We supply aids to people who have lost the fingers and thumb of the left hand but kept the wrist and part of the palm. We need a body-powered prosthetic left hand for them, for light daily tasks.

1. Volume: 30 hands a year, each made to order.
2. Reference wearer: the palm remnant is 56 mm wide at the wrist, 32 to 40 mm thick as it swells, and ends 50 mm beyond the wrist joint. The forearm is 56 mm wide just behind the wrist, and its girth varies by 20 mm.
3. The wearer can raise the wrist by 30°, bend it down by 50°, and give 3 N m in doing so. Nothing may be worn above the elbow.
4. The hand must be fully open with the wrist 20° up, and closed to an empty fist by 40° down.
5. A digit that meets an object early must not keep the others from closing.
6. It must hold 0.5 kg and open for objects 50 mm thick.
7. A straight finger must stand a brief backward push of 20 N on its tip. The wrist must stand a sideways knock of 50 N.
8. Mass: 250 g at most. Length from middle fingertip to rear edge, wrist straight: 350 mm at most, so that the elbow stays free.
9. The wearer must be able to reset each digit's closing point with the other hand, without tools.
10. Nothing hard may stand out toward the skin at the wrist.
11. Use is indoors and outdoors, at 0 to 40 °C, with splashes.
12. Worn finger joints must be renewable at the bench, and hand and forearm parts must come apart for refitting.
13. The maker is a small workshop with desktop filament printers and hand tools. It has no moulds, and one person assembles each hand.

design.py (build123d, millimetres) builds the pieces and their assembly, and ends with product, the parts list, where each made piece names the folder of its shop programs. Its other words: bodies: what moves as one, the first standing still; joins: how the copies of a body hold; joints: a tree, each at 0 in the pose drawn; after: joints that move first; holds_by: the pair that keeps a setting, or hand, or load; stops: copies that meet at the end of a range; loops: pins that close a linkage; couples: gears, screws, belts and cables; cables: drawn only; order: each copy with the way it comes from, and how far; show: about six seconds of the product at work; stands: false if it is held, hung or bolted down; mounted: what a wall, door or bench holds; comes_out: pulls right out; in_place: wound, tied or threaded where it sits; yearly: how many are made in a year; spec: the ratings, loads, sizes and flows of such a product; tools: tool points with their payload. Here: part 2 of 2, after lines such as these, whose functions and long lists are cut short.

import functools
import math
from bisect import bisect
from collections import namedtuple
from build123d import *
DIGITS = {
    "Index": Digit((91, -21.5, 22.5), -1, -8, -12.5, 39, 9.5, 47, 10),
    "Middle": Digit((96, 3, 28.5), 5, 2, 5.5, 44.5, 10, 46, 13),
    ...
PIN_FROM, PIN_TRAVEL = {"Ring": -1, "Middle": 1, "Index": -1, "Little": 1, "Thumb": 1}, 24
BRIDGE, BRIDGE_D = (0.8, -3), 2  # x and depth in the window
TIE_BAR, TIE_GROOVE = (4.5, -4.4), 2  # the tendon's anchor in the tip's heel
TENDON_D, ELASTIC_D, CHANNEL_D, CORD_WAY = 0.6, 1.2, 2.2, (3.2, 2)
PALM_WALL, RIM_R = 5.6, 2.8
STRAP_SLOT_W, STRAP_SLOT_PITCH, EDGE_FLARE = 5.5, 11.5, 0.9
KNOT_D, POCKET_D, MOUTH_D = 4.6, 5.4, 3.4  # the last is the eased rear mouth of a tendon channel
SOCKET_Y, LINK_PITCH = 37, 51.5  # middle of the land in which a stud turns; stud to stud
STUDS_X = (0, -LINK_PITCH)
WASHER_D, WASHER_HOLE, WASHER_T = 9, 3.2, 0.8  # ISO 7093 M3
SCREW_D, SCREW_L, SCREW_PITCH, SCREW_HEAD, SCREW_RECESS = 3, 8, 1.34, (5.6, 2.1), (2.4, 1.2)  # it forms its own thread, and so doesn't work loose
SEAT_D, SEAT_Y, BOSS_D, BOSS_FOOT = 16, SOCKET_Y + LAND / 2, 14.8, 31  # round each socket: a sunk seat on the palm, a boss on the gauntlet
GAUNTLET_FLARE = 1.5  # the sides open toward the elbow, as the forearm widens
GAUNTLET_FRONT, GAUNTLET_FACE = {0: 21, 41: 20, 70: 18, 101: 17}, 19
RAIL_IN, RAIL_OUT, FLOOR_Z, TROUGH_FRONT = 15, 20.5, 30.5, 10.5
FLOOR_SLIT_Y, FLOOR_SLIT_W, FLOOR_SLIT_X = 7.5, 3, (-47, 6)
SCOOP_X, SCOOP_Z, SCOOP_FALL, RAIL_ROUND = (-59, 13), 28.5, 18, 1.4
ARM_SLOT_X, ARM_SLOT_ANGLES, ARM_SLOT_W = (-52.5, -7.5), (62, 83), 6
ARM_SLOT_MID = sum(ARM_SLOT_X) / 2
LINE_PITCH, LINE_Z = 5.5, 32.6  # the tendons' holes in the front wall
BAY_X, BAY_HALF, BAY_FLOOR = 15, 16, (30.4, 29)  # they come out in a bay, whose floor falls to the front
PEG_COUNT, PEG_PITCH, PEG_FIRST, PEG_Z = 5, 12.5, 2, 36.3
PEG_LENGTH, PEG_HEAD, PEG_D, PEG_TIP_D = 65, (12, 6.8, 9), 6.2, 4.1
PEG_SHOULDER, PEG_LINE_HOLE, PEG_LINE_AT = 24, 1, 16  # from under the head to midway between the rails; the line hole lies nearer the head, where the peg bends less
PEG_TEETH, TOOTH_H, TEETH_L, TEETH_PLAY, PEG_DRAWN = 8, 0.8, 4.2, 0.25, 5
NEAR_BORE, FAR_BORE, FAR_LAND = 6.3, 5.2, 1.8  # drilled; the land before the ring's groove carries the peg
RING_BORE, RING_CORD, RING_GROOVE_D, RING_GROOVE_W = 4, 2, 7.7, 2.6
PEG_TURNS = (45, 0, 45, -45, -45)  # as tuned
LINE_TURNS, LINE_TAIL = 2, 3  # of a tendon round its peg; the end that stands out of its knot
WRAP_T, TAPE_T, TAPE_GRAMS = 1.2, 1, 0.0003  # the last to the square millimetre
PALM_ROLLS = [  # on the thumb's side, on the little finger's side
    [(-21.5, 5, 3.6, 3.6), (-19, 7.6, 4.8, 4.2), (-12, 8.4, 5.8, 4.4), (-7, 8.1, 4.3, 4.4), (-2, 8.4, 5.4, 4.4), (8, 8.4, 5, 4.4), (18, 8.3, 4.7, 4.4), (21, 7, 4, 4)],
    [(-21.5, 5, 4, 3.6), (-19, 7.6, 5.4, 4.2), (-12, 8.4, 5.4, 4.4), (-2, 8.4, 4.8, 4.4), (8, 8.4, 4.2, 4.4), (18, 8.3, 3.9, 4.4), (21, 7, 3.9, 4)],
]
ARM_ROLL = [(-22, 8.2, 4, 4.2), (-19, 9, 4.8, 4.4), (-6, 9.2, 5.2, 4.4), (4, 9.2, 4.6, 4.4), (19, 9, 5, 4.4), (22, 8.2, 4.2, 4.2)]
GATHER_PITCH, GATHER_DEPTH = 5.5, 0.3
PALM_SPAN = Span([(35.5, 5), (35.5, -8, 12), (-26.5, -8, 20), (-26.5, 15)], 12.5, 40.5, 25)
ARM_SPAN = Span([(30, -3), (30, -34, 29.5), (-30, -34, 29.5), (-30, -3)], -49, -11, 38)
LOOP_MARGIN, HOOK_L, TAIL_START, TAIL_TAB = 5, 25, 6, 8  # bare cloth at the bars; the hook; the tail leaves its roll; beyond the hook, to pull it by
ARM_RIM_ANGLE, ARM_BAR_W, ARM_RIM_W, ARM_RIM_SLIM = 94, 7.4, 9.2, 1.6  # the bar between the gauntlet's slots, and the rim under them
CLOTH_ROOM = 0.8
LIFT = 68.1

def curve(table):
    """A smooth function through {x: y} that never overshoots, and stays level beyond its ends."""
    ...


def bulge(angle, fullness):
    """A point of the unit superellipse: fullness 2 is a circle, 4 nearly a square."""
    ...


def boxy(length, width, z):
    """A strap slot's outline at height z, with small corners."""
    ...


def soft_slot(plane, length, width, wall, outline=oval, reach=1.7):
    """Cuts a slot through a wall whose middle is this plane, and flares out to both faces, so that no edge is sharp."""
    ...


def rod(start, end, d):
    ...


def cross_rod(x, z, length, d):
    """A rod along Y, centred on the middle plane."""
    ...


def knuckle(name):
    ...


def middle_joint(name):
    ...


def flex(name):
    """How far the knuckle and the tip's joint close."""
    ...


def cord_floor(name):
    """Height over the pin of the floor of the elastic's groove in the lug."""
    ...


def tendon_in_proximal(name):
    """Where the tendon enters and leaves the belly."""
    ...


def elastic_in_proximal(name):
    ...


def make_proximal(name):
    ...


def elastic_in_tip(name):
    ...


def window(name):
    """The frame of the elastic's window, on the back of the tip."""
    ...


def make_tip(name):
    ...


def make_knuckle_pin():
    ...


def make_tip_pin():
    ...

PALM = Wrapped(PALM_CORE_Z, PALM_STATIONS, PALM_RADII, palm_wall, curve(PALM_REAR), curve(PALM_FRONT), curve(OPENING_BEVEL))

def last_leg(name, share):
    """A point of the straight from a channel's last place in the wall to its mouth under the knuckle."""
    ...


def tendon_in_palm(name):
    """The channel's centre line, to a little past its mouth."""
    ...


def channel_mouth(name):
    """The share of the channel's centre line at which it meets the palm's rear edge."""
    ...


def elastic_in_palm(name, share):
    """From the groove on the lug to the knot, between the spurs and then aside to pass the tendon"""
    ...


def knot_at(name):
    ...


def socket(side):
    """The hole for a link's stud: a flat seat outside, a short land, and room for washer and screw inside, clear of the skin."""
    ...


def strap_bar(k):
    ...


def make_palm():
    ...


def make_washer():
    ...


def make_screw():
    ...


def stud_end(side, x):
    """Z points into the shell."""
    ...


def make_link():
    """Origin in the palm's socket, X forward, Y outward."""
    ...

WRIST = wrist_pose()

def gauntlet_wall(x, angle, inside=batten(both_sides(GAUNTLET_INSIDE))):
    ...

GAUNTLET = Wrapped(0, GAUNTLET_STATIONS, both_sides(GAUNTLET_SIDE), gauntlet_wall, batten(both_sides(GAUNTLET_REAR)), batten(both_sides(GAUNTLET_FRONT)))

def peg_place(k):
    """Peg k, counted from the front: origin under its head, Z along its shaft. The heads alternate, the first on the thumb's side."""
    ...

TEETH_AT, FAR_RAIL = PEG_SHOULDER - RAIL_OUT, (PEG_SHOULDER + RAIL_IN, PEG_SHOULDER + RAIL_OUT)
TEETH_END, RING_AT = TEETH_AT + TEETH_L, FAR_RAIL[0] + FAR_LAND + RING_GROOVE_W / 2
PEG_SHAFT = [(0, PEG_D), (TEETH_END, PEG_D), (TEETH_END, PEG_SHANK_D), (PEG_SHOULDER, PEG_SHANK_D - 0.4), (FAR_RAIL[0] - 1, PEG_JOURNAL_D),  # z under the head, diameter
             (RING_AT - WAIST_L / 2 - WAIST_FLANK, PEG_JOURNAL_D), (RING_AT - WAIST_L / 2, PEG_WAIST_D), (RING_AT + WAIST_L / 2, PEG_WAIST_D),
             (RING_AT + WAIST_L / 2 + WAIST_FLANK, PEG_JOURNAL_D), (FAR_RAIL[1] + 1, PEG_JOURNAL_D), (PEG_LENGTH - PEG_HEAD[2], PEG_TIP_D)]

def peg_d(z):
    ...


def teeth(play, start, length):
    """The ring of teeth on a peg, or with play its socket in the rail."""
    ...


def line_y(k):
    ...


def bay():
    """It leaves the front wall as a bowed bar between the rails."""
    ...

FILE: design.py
@functools.cache
def make_gauntlet():
    front_bay = bay()
    with BuildPart() as gauntlet:
        add(GAUNTLET.solid(5))
        split(bisect_by=Plane.YZ.offset(GAUNTLET_FACE), keep=Keep.BOTTOM)
        trough = Solid.make_box(100, 2 * RAIL_IN, 30, Plane((TROUGH_FRONT - 100, -RAIL_IN, FLOOR_Z)))
        hollows = [trough.fillet(2.2, trough.edges())]
        for side in (1, -1):  # a scoop outside each rail clears the pegs' heads
            fall = 25 * math.tan(math.radians(SCOOP_FALL))
            corners = [(RAIL_OUT, SCOOP_Z + 30), (RAIL_OUT, SCOOP_Z), (RAIL_OUT + 25, SCOOP_Z - fall), (RAIL_OUT + 25, SCOOP_Z + 30)]
            scoop = Solid.extrude(Face(Wire.make_polygon([(SCOOP_X[0], side * y, z) for y, z in corners])), (SCOOP_X[1] - SCOOP_X[0], 0, 0))
            hollows.append(scoop.fillet(4, scoop.edges()))
        for hollow in (*hollows, front_bay):
            add(hollow, mode=Mode.SUBTRACT)
            skin = gauntlet.faces().filter_by(GeomType.BSPLINE).edges()
            fillet([e for e in gauntlet.edges(Select.NEW) if e in skin], RAIL_ROUND)
        with BuildSketch(Plane.XY.offset(20)):
            with Locations([(sum(FLOOR_SLIT_X) / 2, side * FLOOR_SLIT_Y) for side in (1, -1)]):
                SlotOverall(FLOOR_SLIT_X[1] - FLOOR_SLIT_X[0], FLOOR_SLIT_W)
        extrude(amount=15, mode=Mode.SUBTRACT)
        for side in (1, -1):
            for angle in ARM_SLOT_ANGLES:
                wall = gauntlet_wall(ARM_SLOT_MID, angle)
                plane = GAUNTLET.plane((ARM_SLOT_X[0], side * angle), (ARM_SLOT_X[1], side * angle), wall / 2)
                add(soft_slot(plane, ARM_SLOT_X[1] - ARM_SLOT_X[0], ARM_SLOT_W, wall + GAUNTLET_FLARE, boxy, 1.9), mode=Mode.SUBTRACT)
            boss = rod((0, side * BOSS_FOOT, 0), (0, side * (SEAT_Y - 0.05), 0), BOSS_D)
            add(boss.fillet(1.4, boss.faces().sort_by_distance((0, 0, 0))[0].edges()))  # rounded toward the skin
            add(socket(side), mode=Mode.SUBTRACT)
        for k in range(PEG_COUNT):
            at = peg_place(k)
            add(at * teeth(TEETH_PLAY, 1, TEETH_END - 1), mode=Mode.SUBTRACT)
            add(at * rod((0, 0, TEETH_AT), (0, 0, PEG_LINE_AT), NEAR_BORE), mode=Mode.SUBTRACT)
            add(at * rod((0, 0, FAR_RAIL[0] - 2), (0, 0, FAR_RAIL[1] + 2), FAR_BORE), mode=Mode.SUBTRACT)
            add(at * rod((0, 0, RING_AT - RING_GROOVE_W / 2), (0, 0, RING_AT + RING_GROOVE_W / 2), RING_GROOVE_D), mode=Mode.SUBTRACT)
            add(rod((TROUGH_FRONT - 4, line_y(k), LINE_Z), (BAY_X + 1, line_y(k), LINE_Z), CHANNEL_D), mode=Mode.SUBTRACT)
    return gauntlet.part


@functools.cache
def make_peg():
    wide, thick, long = PEG_HEAD
    with BuildPart() as peg:
        with BuildSketch() as paddle:
            Polygon((wide / 2 + 0.6, 0), (wide / 2 - 2.6, thick / 2), (2.6 - wide / 2, thick / 2), (-wide / 2 - 0.6, 0), (2.6 - wide / 2, -thick / 2), (wide / 2 - 2.6, -thick / 2), align=None)
            fillet(paddle.vertices(), 2)
        extrude(amount=-long)
        chamfer(peg.faces().filter_by(Plane.XY).edges(), 0.6)
        with BuildSketch(Plane.XZ):
            Polygon((0, 0), *((d / 2, z) for z, d in PEG_SHAFT), (0, PEG_LENGTH - long), align=None)
        revolve(axis=Axis.Z)
        fillet(peg.faces().sort_by(Axis.Z)[-1].edges(), 1.4)
        add(teeth(0, TEETH_AT, TEETH_L))
        add(cross_rod(0, PEG_LINE_AT, 2 * PEG_D, PEG_LINE_HOLE), mode=Mode.SUBTRACT)  # for the tendon's knot
    return peg.part


def make_peg_ring():
    with BuildPart() as ring:
        Torus((RING_BORE + RING_CORD) / 2, RING_CORD / 2)
    return ring.part


# ================================================================ wraps
def roll(plane, rows, bar_w, bar_t):
    """The gathered turns of a wrap round a bar that lies along this plane's X."""
    columns = [curve(dict(zip((row[0] for row in rows), column))) for column in list(zip(*rows))[1:]]

    def ring(x, half, out, inward, fullness, gather):
        fold = lambda y: gather * math.sin(2 * math.pi * (x + 0.3 * y) / GATHER_PITCH)
        points = [Vector(x, half * c, s * (out + fold(half * c) if s > 0 else inward)) for c, s in (bulge(k * math.pi / 10, fullness) for k in range(20))]
        return Wire([Edge.make_spline(points, periodic=True, parameters=list(range(21)))])
    xs = [rows[0][0] + (rows[-1][0] - rows[0][0]) * k / 36 for k in range(37)]
    turns = Solid.make_loft([ring(x, *(c(x) for c in columns), 3, GATHER_DEPTH) for x in xs])
    return plane * turns, plane * Solid.extrude(Face(ring(xs[0] - 1, bar_w / 2, bar_t / 2, bar_t / 2, 4, 0)), (xs[-1] - xs[0] + 2, 0, 0))


def span_line(span):
    """The middle of the cloth under the limb."""
    line = Wire.make_polygon([(span.x0, y, z) for y, z, *_ in span.corners], close=False)
    for y, z, r in span.corners[1:-1]:
        line = line.fillet_2d(r, [line.vertices().sort_by_distance((span.x0, y, z))[0]])
    return line


def layer(span, inner, thick, width, start, end):
    """Cloth or tape that lies so far outside the span's middle, from start to end along it."""
    line = span_line(span)
    path = line.trim(start / line.length, end / line.length)
    out, edge = (path % 0).cross(Vector(-1, 0, 0)), path @ 0 + Vector((span.x1 - span.x0 - width) / 2, 0, 0)
    section = Wire.make_polygon([edge + out * r + Vector(x, 0, 0) for x, r in ((0, inner), (width, inner), (width, inner + thick), (0, inner + thick))])
    return Solid.sweep(Face(section), path)


def band(span):
    """The span from side to side, and the tail that comes back along it."""
    length, width = span_line(span).length, span.x1 - span.x0
    return [layer(span, -WRAP_T / 2, WRAP_T, width, 0, length), layer(span, WRAP_T / 2 + 2 * TAPE_T, WRAP_T, width, TAIL_START, (length + HOOK_L) / 2 + TAIL_TAB)]


def loop_length(span):
    return round(span_line(span).length) - 2 * LOOP_MARGIN


def make_tape(span, k):
    """Loop tape (0) on the span, hook tape (1) on the tail."""
    middle, half = span_line(span).length / 2, (loop_length(span), HOOK_L)[k] / 2
    with BuildPart() as tape:
        add(layer(span, WRAP_T / 2 + k * TAPE_T, TAPE_T, span.tape, middle - half, middle + half))
    return tape.part


@functools.cache
def make_palm_wrap():
    span = PALM_SPAN
    turns, bars = zip(*(roll(strap_bar(k), rows, STRAP_SLOT_PITCH - STRAP_SLOT_W + CLOTH_ROOM, PALM_WALL + CLOTH_ROOM) for k, rows in enumerate(PALM_ROLLS)))
    with BuildPart() as wrap:
        add(band(span)[0])
        add(turns)
        add(band(span)[1])
        add(bars, mode=Mode.SUBTRACT)
    return wrap.part


@functools.cache
def make_arm_wrap():
    rolls = []
    for side in (1, -1):
        for angle, slim, bar in ((sum(ARM_SLOT_ANGLES) / 2, 0, ARM_BAR_W), (ARM_RIM_ANGLE, ARM_RIM_SLIM, ARM_RIM_W)):
            wall = gauntlet_wall(ARM_SLOT_X[1], angle)
            plane = GAUNTLET.plane((ARM_SLOT_X[0], side * angle), (ARM_SLOT_X[1], side * angle), wall / 2)
            rows = [(x * (1 - slim / 100), half - slim, out - slim / 4, inward) for x, half, out, inward in ARM_ROLL]
            rolls.append(roll(plane, rows, bar, wall + CLOTH_ROOM))
    turns, bars = zip(*rolls)
    with BuildPart() as wrap:
        add(band(ARM_SPAN)[0])
        for turn in turns:
            add(turn)
        add(band(ARM_SPAN)[1])
        add(bars, mode=Mode.SUBTRACT)
    return wrap.part


# ================================================================ cords
def make_knot():
    with BuildPart() as knot:
        Sphere(KNOT_D / 2)
    return knot.part


HAND = Pos(Z=LIFT) * Plane((0, 0, 0), x_dir=(-1, 0, 0), z_dir=(0, -1, 0)).location
ARM = HAND * WRIST[0]
LANES = ("Thumb", "Index", "Middle", "Ring", "Little")  # the tendons side by side in the gauntlet's front wall
PEG_OF = {"Thumb": 0, "Little": 1, "Index": 2, "Ring": 3, "Middle": 4}  # outer lanes on the front pegs, so that no line rubs on another's turns


def spot(place, point=(0, 0, 0)):
    return list((place * Pos(point)).position)


def way(place, direction):
    return list(Vector(spot(place, direction)) - Vector(spot(place)))


def threaded(points):
    """(body, point) to (body, point, direction), smoothly from one to the next."""
    at = [Vector(p) for _, p in points]
    legs = [(b - a).normalized() for a, b in zip(at, at[1:])]
    ways = [legs[0], *((a + b).normalized() for a, b in zip(legs, legs[1:])), legs[-1]]
    return [[body, list(p), list(w)] for (body, _), p, w in zip(points, at, ways)]


def along(start, end, *shares):
    return [Vector(start) + (Vector(end) - Vector(start)) * share for share in shares]


def round_bar(bar, d, angles):
    """Points of a cord that lies round the bridge or the tie bar."""
    r = (BRIDGE_D + d) / 2 + 0.05
    return [(bar[0] + r * math.cos(math.radians(a)), 0, bar[1] + r * math.sin(math.radians(a))) for a in angles]


def on_peg(name):
    """The tendon's end: down through the peg's cross hole, and round the shaft to its lane."""
    k, lane = PEG_OF[name], line_y(LANES.index(name))
    hole = (peg_place(k) * Pos(Z=PEG_LINE_AT)).position
    start, end = 270 - PEG_TURNS[k], 270 + 360 * LINE_TURNS
    steps = round((end - start) / 45)
    coil = []
    for n in range(steps + 1):
        y, angle = hole.Y + (lane - hole.Y) * n / steps, math.radians(start + (end - start) * n / steps)
        r = peg_d(PEG_LINE_AT + abs(hole.Y) - y * math.copysign(1, hole.Y)) / 2 + TENDON_D / 2 + 0.05
        coil.append(Vector(hole.X + r * math.cos(angle), y, PEG_Z + r * math.sin(angle)))
    return [*along(hole, coil[0], -1 - LINE_TAIL / (coil[0] - hole).length, -1, 0, 0.8), *coil]


def tendon(name):
    """From its knot on the peg, over the wrist, through palm and proximal segment, to the tie bar in the tip."""
    low, lane = name.lower(), line_y(LANES.index(name))
    points = [(f"peg {PEG_OF[name] + 1}", spot(ARM, p)) for p in on_peg(name)]
    points += [("gauntlet", spot(ARM, p)) for p in along((TROUGH_FRONT - 1, lane, LINE_Z), (BAY_X, lane, LINE_Z), 0, 0.5, 0.95)]
    path, mouth = Edge.make_spline(tendon_in_palm(name)), channel_mouth(name)
    channel = [spot(HAND, p) for p in (*(path @ (mouth + (1 - mouth) * n / 20) for n in range(19)), last_leg(name, 1))]
    free_span = along(points[-1][1], channel[0], 0.15, 0.5, 0.85)  # it touches no link, and hangs slack with the wrist raised so far
    points += list(zip(("gauntlet", "inner link", "palm"), free_span))
    points += [("palm", p) for p in channel]
    points += [(f"{low} proximal", spot(HAND * knuckle(name), p)) for p in along(*tendon_in_proximal(name), 0.06, 0.4, 0.75)]
    points += [(f"{low} tip", spot(HAND * middle_joint(name), p)) for p in round_bar(TIE_BAR, TENDON_D, range(-100, 201, 50))]
    return {"d": TENDON_D, "finish": "#e6e6e6 plastic", "through": threaded(points)}


def strand(name, side):
    """Half of an elastic: from the knot in the palm, over the knuckle, through the segment's back and into the tip's hood."""
    low, aside = name.lower(), Vector(0, side * (ELASTIC_D / 2 + 0.1), 0)
    root, tip, lying = HAND * knuckle(name), HAND * middle_joint(name), cord_floor(name) + ELASTIC_D / 2
    points = [("palm", spot(HAND, knot_at(name)))]
    crest = [Vector(3, 0, lying + 0.1), *([Vector(6, 0, lying - 0.8)] if name == "Thumb" else [])]
    entry, leave = elastic_in_proximal(name)
    points += [("palm", spot(root, p + aside)) for p in (*(elastic_in_palm(name, share) for share in (0.7, 0.5, 0.3)), *crest)]
    points += [(f"{low} proximal", spot(root, p + aside)) for p in (*along(crest[-1], entry, 0.6), *along(entry, leave, 0.08, 0.5, 0.9))]
    return points + [(f"{low} tip", spot(tip, p + aside)) for p in along(*elastic_in_tip(name), 0.2, 0.85)]


def elastic(name):
    """One cord, doubled: out along the digit, round the bridge in the tip's window, and back to the same knot."""
    bight = [(f"{name.lower()} tip", spot(HAND * middle_joint(name) * window(name), p)) for p in round_bar(BRIDGE, ELASTIC_D, (100, 50, 0, -50, -100))]
    return {"d": ELASTIC_D, "finish": "#f4f4f0 fabric", "through": threaded(strand(name, 1) + bight + strand(name, -1)[::-1])}


def pin_place(frame):
    return HAND * frame * Rot(X=-90)


if __name__ == "__main__":
    knuckle_pin, tip_pin, knot = make_knuckle_pin(), make_tip_pin(), make_knot()
    peg_ring, washer, screw = make_peg_ring(), make_washer(), make_screw()
    assembly = Compound(children=[
        ARM * make_gauntlet(),  # Gauntlet-1
        *[ARM * peg_place(k) * make_peg() for k in range(PEG_COUNT)],  # Peg
        *[ARM * peg_place(k) * Pos(Z=RING_AT) * peg_ring for k in range(PEG_COUNT)],  # Peg ring
        *[HAND * WRIST[side] * make_link() for side in (-1, 1)],  # Wrist link
        *[HAND * stud_end(side, x) * washer for side in (-1, 1) for x in STUDS_X],  # Wrist washer
        *[HAND * stud_end(side, x) * Pos(Z=WASHER_T) * screw for side in (-1, 1) for x in STUDS_X],  # Wrist screw
        HAND * make_palm(),  # Palm-1
        HAND * knuckle("Index") * make_proximal("Index"),  # Index proximal-1
        HAND * knuckle("Middle") * make_proximal("Middle"),  # Middle proximal-1
        HAND * knuckle("Ring") * make_proximal("Ring"),  # Ring proximal-1
        HAND * knuckle("Little") * make_proximal("Little"),  # Little proximal-1
        HAND * knuckle("Thumb") * make_proximal("Thumb"),  # Thumb proximal-1
        HAND * middle_joint("Index") * make_tip("Index"),  # Index tip-1
        HAND * middle_joint("Middle") * make_tip("Middle"),  # Middle tip-1
        HAND * middle_joint("Ring") * make_tip("Ring"),  # Ring tip-1
        HAND * middle_joint("Little") * make_tip("Little"),  # Little tip-1
        HAND * middle_joint("Thumb") * make_tip("Thumb"),  # Thumb tip-1
        *[pin_place(knuckle(name)) * knuckle_pin for name in DIGITS],  # Knuckle pin
        *[pin_place(middle_joint(name)) * tip_pin for name in DIGITS],  # Tip pin
        *[HAND * Pos(knot_at(name)) * knot for name in DIGITS],  # Elastic knot
        HAND * make_palm_wrap(),  # Palm wrap-1
        HAND * make_tape(PALM_SPAN, 0),  # Palm loop tape-1
        HAND * make_tape(PALM_SPAN, 1),  # Palm hook tape-1
        ARM * make_arm_wrap(),  # Arm wrap-1
        ARM * make_tape(ARM_SPAN, 0),  # Arm loop tape-1
        ARM * make_tape(ARM_SPAN, 1),  # Arm hook tape-1
    ])

# The wrist bends at both ends of the links, from 32 degrees raised, as drawn, to 50 down. Neither end has a stop: the wearer's wrist is the limit.
# The pegs take up the slack at 15 degrees raised; then the middle and the ring finger are let out by one tooth, and the thumb by two.
# In mm of line:            index  middle  ring  little  thumb
#   to close                 19.6   20.2   20.2   19.0   12.7
#   drawn at 35 degrees down 21.9   22.6   21.6   20.5   14.7
#   drawn at 50 degrees down 27.4   28.9   27.2   25.0   19.7
# The rest stretches the lines, by 3.1 N a mm. So all five close together near 35 degrees down, on 4 to 8 N; at the end of the range
# an empty fist has 19 to 27 N on a line, a finger that is stopped half way up to 60 N, and a thumb 41.
LINK_SWING, WRIST_BEND = 40, 42
ORANGE, YELLOW, RED = "#ff7a28 plastic", "#f8d420 plastic", "#c2334a fabric"
NUMBERED = [(n + 1, name, name.lower()) for n, name in enumerate(DIGITS)]
LINKS = ((1, -1, "inner link"), (2, 1, "outer link"))  # copy, side, body
PEG_RINGS = [f"Peg ring-{k + 1}" for k in range(PEG_COUNT)]
ACROSS = (0, 1, 0)
OPEN_SIDE_Y = 10  # from here to the little finger the palm is open below


def printed(folder, finish):
    return {"folder": folder, "material": "PLA", "finish": finish}


def filament(folder):
    return {"folder": folder, "material": "PA6", "finish": YELLOW, "set": True}


def closing(name):
    """Knuckle and tip of every digit close to their stops."""
    joints, drives = (f"{name.lower()} knuckle", f"{name.lower()} tip joint"), (("link swing", LINK_SWING), ("wrist", WRIST_BEND))
    return [{"follows": joint, "drive": drive, "ratio": angle / bend, "cable": True} for joint, (drive, bend), angle in zip(joints, drives, flex(name))]


def digit_steps(n, name):
    frame = HAND * middle_joint(name)
    return {"group": name.lower(), "steps": [
        {"put": [f"{name} proximal-1"]},
        {"put": [f"{name} tip-1"], "from": way(frame, (1, 0, 0)), "travel": 20},
        {"put": [f"Tip pin-{n}"], "from": way(frame, ACROSS), "travel": 22}]}


def knuckle_steps(name, side):
    frame = HAND * knuckle(name)
    return [{"put": [f"@{name.lower()}"], "from": way(frame, (1, 0, 0)), "travel": 25},
            {"put": [f"Knuckle pin-{list(DIGITS).index(name) + 1}"], "from": way(frame, (0, side, 0)), "travel": PIN_TRAVEL}]


def on_studs(piece, n):
    """The two washers or screws of link n."""
    return [f"Wrist {piece}-{2 * n - 1}", f"Wrist {piece}-{2 * n}"]


product = {
    "name": "ID-CHand wrist-driven prosthetic hand",
    "yearly": 30,
    "pieces": {
        "Gauntlet": printed("gauntlet", ORANGE),
        "Peg": printed("peg", YELLOW),
        "Peg ring": {"bought": f"ORING {RING_BORE}x{RING_CORD}", "material": "rubber NBR"},
        "Wrist link": printed("wrist_link", ORANGE),
        "Wrist washer": {"bought": "large washer ISO7093 M3, 9 x 0.8, stainless A2", "material": "stainless steel 304", "finish": "stainless steel", "grams": 0.35},
        "Wrist screw": {"bought": "thread-forming screw for plastics 3 x 8, pan head, Torx T10, stainless A2", "material": "stainless steel 304", "finish": "stainless steel",
                        "grams": 0.6, "threads": [{"male": True, "d": SCREW_D, "pitch": -SCREW_PITCH, "from": [0, 0, 0], "to": [0, 0, -SCREW_L]}]},
        "Palm": printed("palm", ORANGE),
        **{f"{name} proximal": printed(f"{low}_proximal", ORANGE) for _, name, low in NUMBERED},
        **{f"{name} tip": printed(f"{low}_tip", YELLOW) for _, name, low in NUMBERED},
        "Knuckle pin": filament("knuckle_pin"),
        "Tip pin": filament("tip_pin"),
        "Elastic knot": {"bought": "soft elastic cord 1.2 mm, 1.2 N at 50% stretch, knotted end", "material": "rubber", "finish": "white fabric", "grams": 0.05},
        "Palm wrap": {"bought": "cotton boxing wrap 40 mm, 450 long", "material": "fabric", "finish": RED, "grams": 7},
        "Arm wrap": {"bought": "cotton boxing wrap 40 mm, 700 long", "material": "fabric", "finish": RED, "grams": 11},
        **{f"{where} {kind} tape": {"bought": f"sew-on {kind} tape {span.tape} mm, {long} long", "material": "fabric", "finish": RED, "grams": round(span.tape * long * TAPE_GRAMS, 1)}
           for where, span in (("Palm", PALM_SPAN), ("Arm", ARM_SPAN)) for kind, long in (("loop", loop_length(span)), ("hook", HOOK_L))},
    },
    "bodies": {
        "gauntlet": ["Gauntlet-1", "Arm wrap-1", "Arm loop tape-1", "Arm hook tape-1", *PEG_RINGS],
        **{body: [f"Wrist link-{n}", *on_studs("washer", n), *on_studs("screw", n)] for n, _, body in LINKS},
        "palm": ["Palm-1", "Palm wrap-1", "Palm loop tape-1", "Palm hook tape-1", *(f"Elastic knot-{n}" for n, *_ in NUMBERED)],
        **{f"{low} proximal": [f"{name} proximal-1", f"Knuckle pin-{n}", f"Tip pin-{n}"] for n, name, low in NUMBERED},
        **{f"{low} tip": [f"{name} tip-1"] for _, name, low in NUMBERED},
        **{f"peg {k + 1}": [f"Peg-{k + 1}"] for k in range(PEG_COUNT)},
    },
    "joins": [
        *([f"{pin} pin-{n}", f"{name} proximal-1", "stake"] for n, name, _ in NUMBERED for pin in ("Knuckle", "Tip")),
        *([f"{where} {kind} tape-1", f"{where} wrap-1", "sew"] for where in ("Palm", "Arm") for kind in ("loop", "hook")),
    ],
    "joints": [
        # All four link pivots also tilt by up to 10 degrees, so the palm can yaw and roll a little. They turn together, in any order, and the palm
        # can also rise 20 degrees over the links, which only slackens the tendons. The wearer's wrist holds them
        {"name": "link swing", "type": "hinge", "on": "gauntlet", "moves": "inner link", "at": spot(ARM, (0, -SOCKET_Y, 0)), "axis": way(ARM, ACROSS),
         "range": [0, LINK_SWING], "holds_by": "hand"},
        {"name": "outer link swing", "type": "hinge", "on": "gauntlet", "moves": "outer link", "at": spot(ARM, (0, SOCKET_Y, 0)), "axis": way(ARM, ACROSS), "holds_by": "hand"},
        {"name": "wrist", "type": "hinge", "on": "inner link", "moves": "palm", "at": spot(HAND, (0, -SOCKET_Y, 0)), "axis": way(HAND, ACROSS),
         "range": [0, WRIST_BEND], "holds_by": "hand", "after": {"link swing": LINK_SWING}},
        *({"name": f"{low} knuckle", "type": "hinge", "on": "palm", "moves": f"{low} proximal", "at": spot(HAND * knuckle(name)),
           "axis": way(HAND * knuckle(name), ACROSS), "range": [0, flex(name)[0]]} for _, name, low in NUMBERED),
        *({"name": f"{low} tip joint", "type": "hinge", "on": f"{low} proximal", "moves": f"{low} tip", "at": spot(HAND * middle_joint(name)),
           "axis": way(HAND * knuckle(name), ACROSS), "range": [0, flex(name)[1]]} for _, name, low in NUMBERED),
        # a peg turns without end once its teeth are drawn out of the rail, and comes right out once its tendon is untied
        *({"name": f"peg {k + 1}", "type": "turn-slide", "on": "gauntlet", "moves": f"peg {k + 1}", "at": spot(ARM * peg_place(k), (0, 0, PEG_SHOULDER)),
           "axis": way(ARM * peg_place(k), (0, 0, -1)), "range": [0, 2 * PEG_SHOULDER + 5], "after": {f"peg {k + 1}.slide": PEG_DRAWN},
           "comes_out": True, "holds_by": [PEG_RINGS[k], f"Peg-{k + 1}"]} for k in range(PEG_COUNT)),
    ],
    "loops": [{"type": "ball", "between": ["outer link", "palm"], "at": spot(HAND, (0, SOCKET_Y, 0)), "axis": way(HAND, ACROSS)}],
    "stops": [
        *({"joint": f"{low} knuckle", "at": at, "between": [f"{name} proximal-1", "Palm-1"]} for _, name, low in NUMBERED for at in (0, flex(name)[0])),
        *({"joint": f"{low} tip joint", "at": at, "between": [f"{name} tip-1", f"{name} proximal-1"]} for _, name, low in NUMBERED for at in (0, flex(name)[1])),
        *({"joint": f"peg {k + 1}.slide", "at": 0, "between": [f"Peg-{k + 1}", "Gauntlet-1"]} for k in range(PEG_COUNT)),
    ],
    # One tendon serves both joints of a digit, both wrist joints draw it, and each digit stops on what it grips.
    "couples": [couple for name in DIGITS for couple in closing(name)],

    # No supply, motor, brake, sensor or board: the wearer's wrist is the only drive.
    # Wrist > palm > five nylon tendons, tied to the pegs and to the tips, close the digits. 3 N m at the wrist is about 22 N on each; 16 arrive in a finger, 11 in the thumb.
    # Five doubled elastics of 0.08 N a mm open them against their stops: tied 15 mm short, each pulls with 1.2 N, and with 3 N in a fist.
    # Levers in mm, straight to closed: at a knuckle the tendon 6.8 to 10.4 and the elastic 8.4 (12 on the thumb); at a tip's joint the tendon 4.1 to 6.3 and the elastic 6 to 8.
    # So a finger's knuckle closes first, but the thumb's tip, and a fist takes 5 N a finger's line and 7 the thumb's.
    # The rest presses each finger on a handle with about 3 N: over 6 N of hold at a friction of 0.3.
    "cables": [*(tendon(name) for name in DIGITS), *(elastic(name) for name in DIGITS)],
    "order": [
        *(digit_steps(n, name) for n, name, _ in NUMBERED),
        {"group": "hand", "steps": [
            {"put": ["Palm-1"]},
            *(step for name, side in PIN_FROM.items() for step in knuckle_steps(name, side)),
            {"put": [f"Elastic knot-{n}" for n, *_ in NUMBERED], "in_place": "tied"}]},
        {"put": ["Gauntlet-1"]},
        {"put": PEG_RINGS, "in_place": "threaded"},  # each is folded, pushed through its hole, and springs open in the groove
        {"put": ["@hand"], "from": way(HAND, (1, 0, 0)), "travel": 30},  # held there until the links are in
        *({"put": [f"Wrist link-{n}"], "from": way(HAND * WRIST[side], ACROSS), "travel": 15} for n, side, _ in LINKS),
        # washers and screws come up through the shells' open underside
        *({"put": on_studs(piece, n), "path": [way(HAND * WRIST[side], (0, OPEN_SIDE_Y * side - SOCKET_Y, 0)), way(HAND, (0, 0, -70))]}
          for n, side, _ in LINKS for piece in ("washer", "screw")),
        *({"put": [f"Peg-{k + 1}"], "from": way(ARM * peg_place(k), (0, 0, -1)), "travel": 60} for k in range(PEG_COUNT)),
        # The tendons are threaded and tied now. The tapes are sewn to the wraps beforehand, and go on with them
        *({"put": [f"{where} {piece}-1"], "in_place": "threaded"} for where in ("Palm", "Arm") for piece in ("wrap", "loop tape", "hook tape")),
    ],
    "show": [
        {"move": {"link swing": LINK_SWING}, "seconds": 1.2},
        {"move": {"wrist": WRIST_BEND}, "seconds": 1.6},
        {"move": {"wrist": 0}, "seconds": 1.6},
        {"move": {"link swing": 0}, "seconds": 1.2},
    ],
    "tools": [{"on": "Palm-1", "at": spot(HAND, (85, 0, -10)), "payload_kg": 0.5}],  # the middle of the grasp; an estimate, for light tasks
    "stands": False,
    "mounted": ["Gauntlet-1"],  # strapped to the forearm by its wrap
    "spec": {
        "grams": 193,  # with 3 g of rubber brushed onto the gripping faces
        "loads": [  # the payload lying on two fingertips; a brief push on the middle fingertip; the pull of a stopped finger on its peg; a knock across the wrist
            *({"on": f"{name} tip-1", "newtons": 2.5, "way": way(HAND, (0, 0, 1)), "at": spot(HAND * middle_joint(name), (30, 0, -12))} for name in ("Index", "Middle")),
            {"on": "Middle tip-1", "newtons": 20, "way": way(HAND, (0, 0, 1)), "at": spot(HAND * middle_joint("Middle"), (37, 0, -15))},
            {"on": "Peg-5", "newtons": 65, "way": way(ARM, (1, 0, 0)), "at": spot(ARM * peg_place(4), (0, 0, PEG_SHOULDER))},
            {"on": "Palm-1", "newtons": 50, "way": way(HAND, ACROSS), "at": spot(HAND, PALM.point(20, -90))},
        ],
    },
}
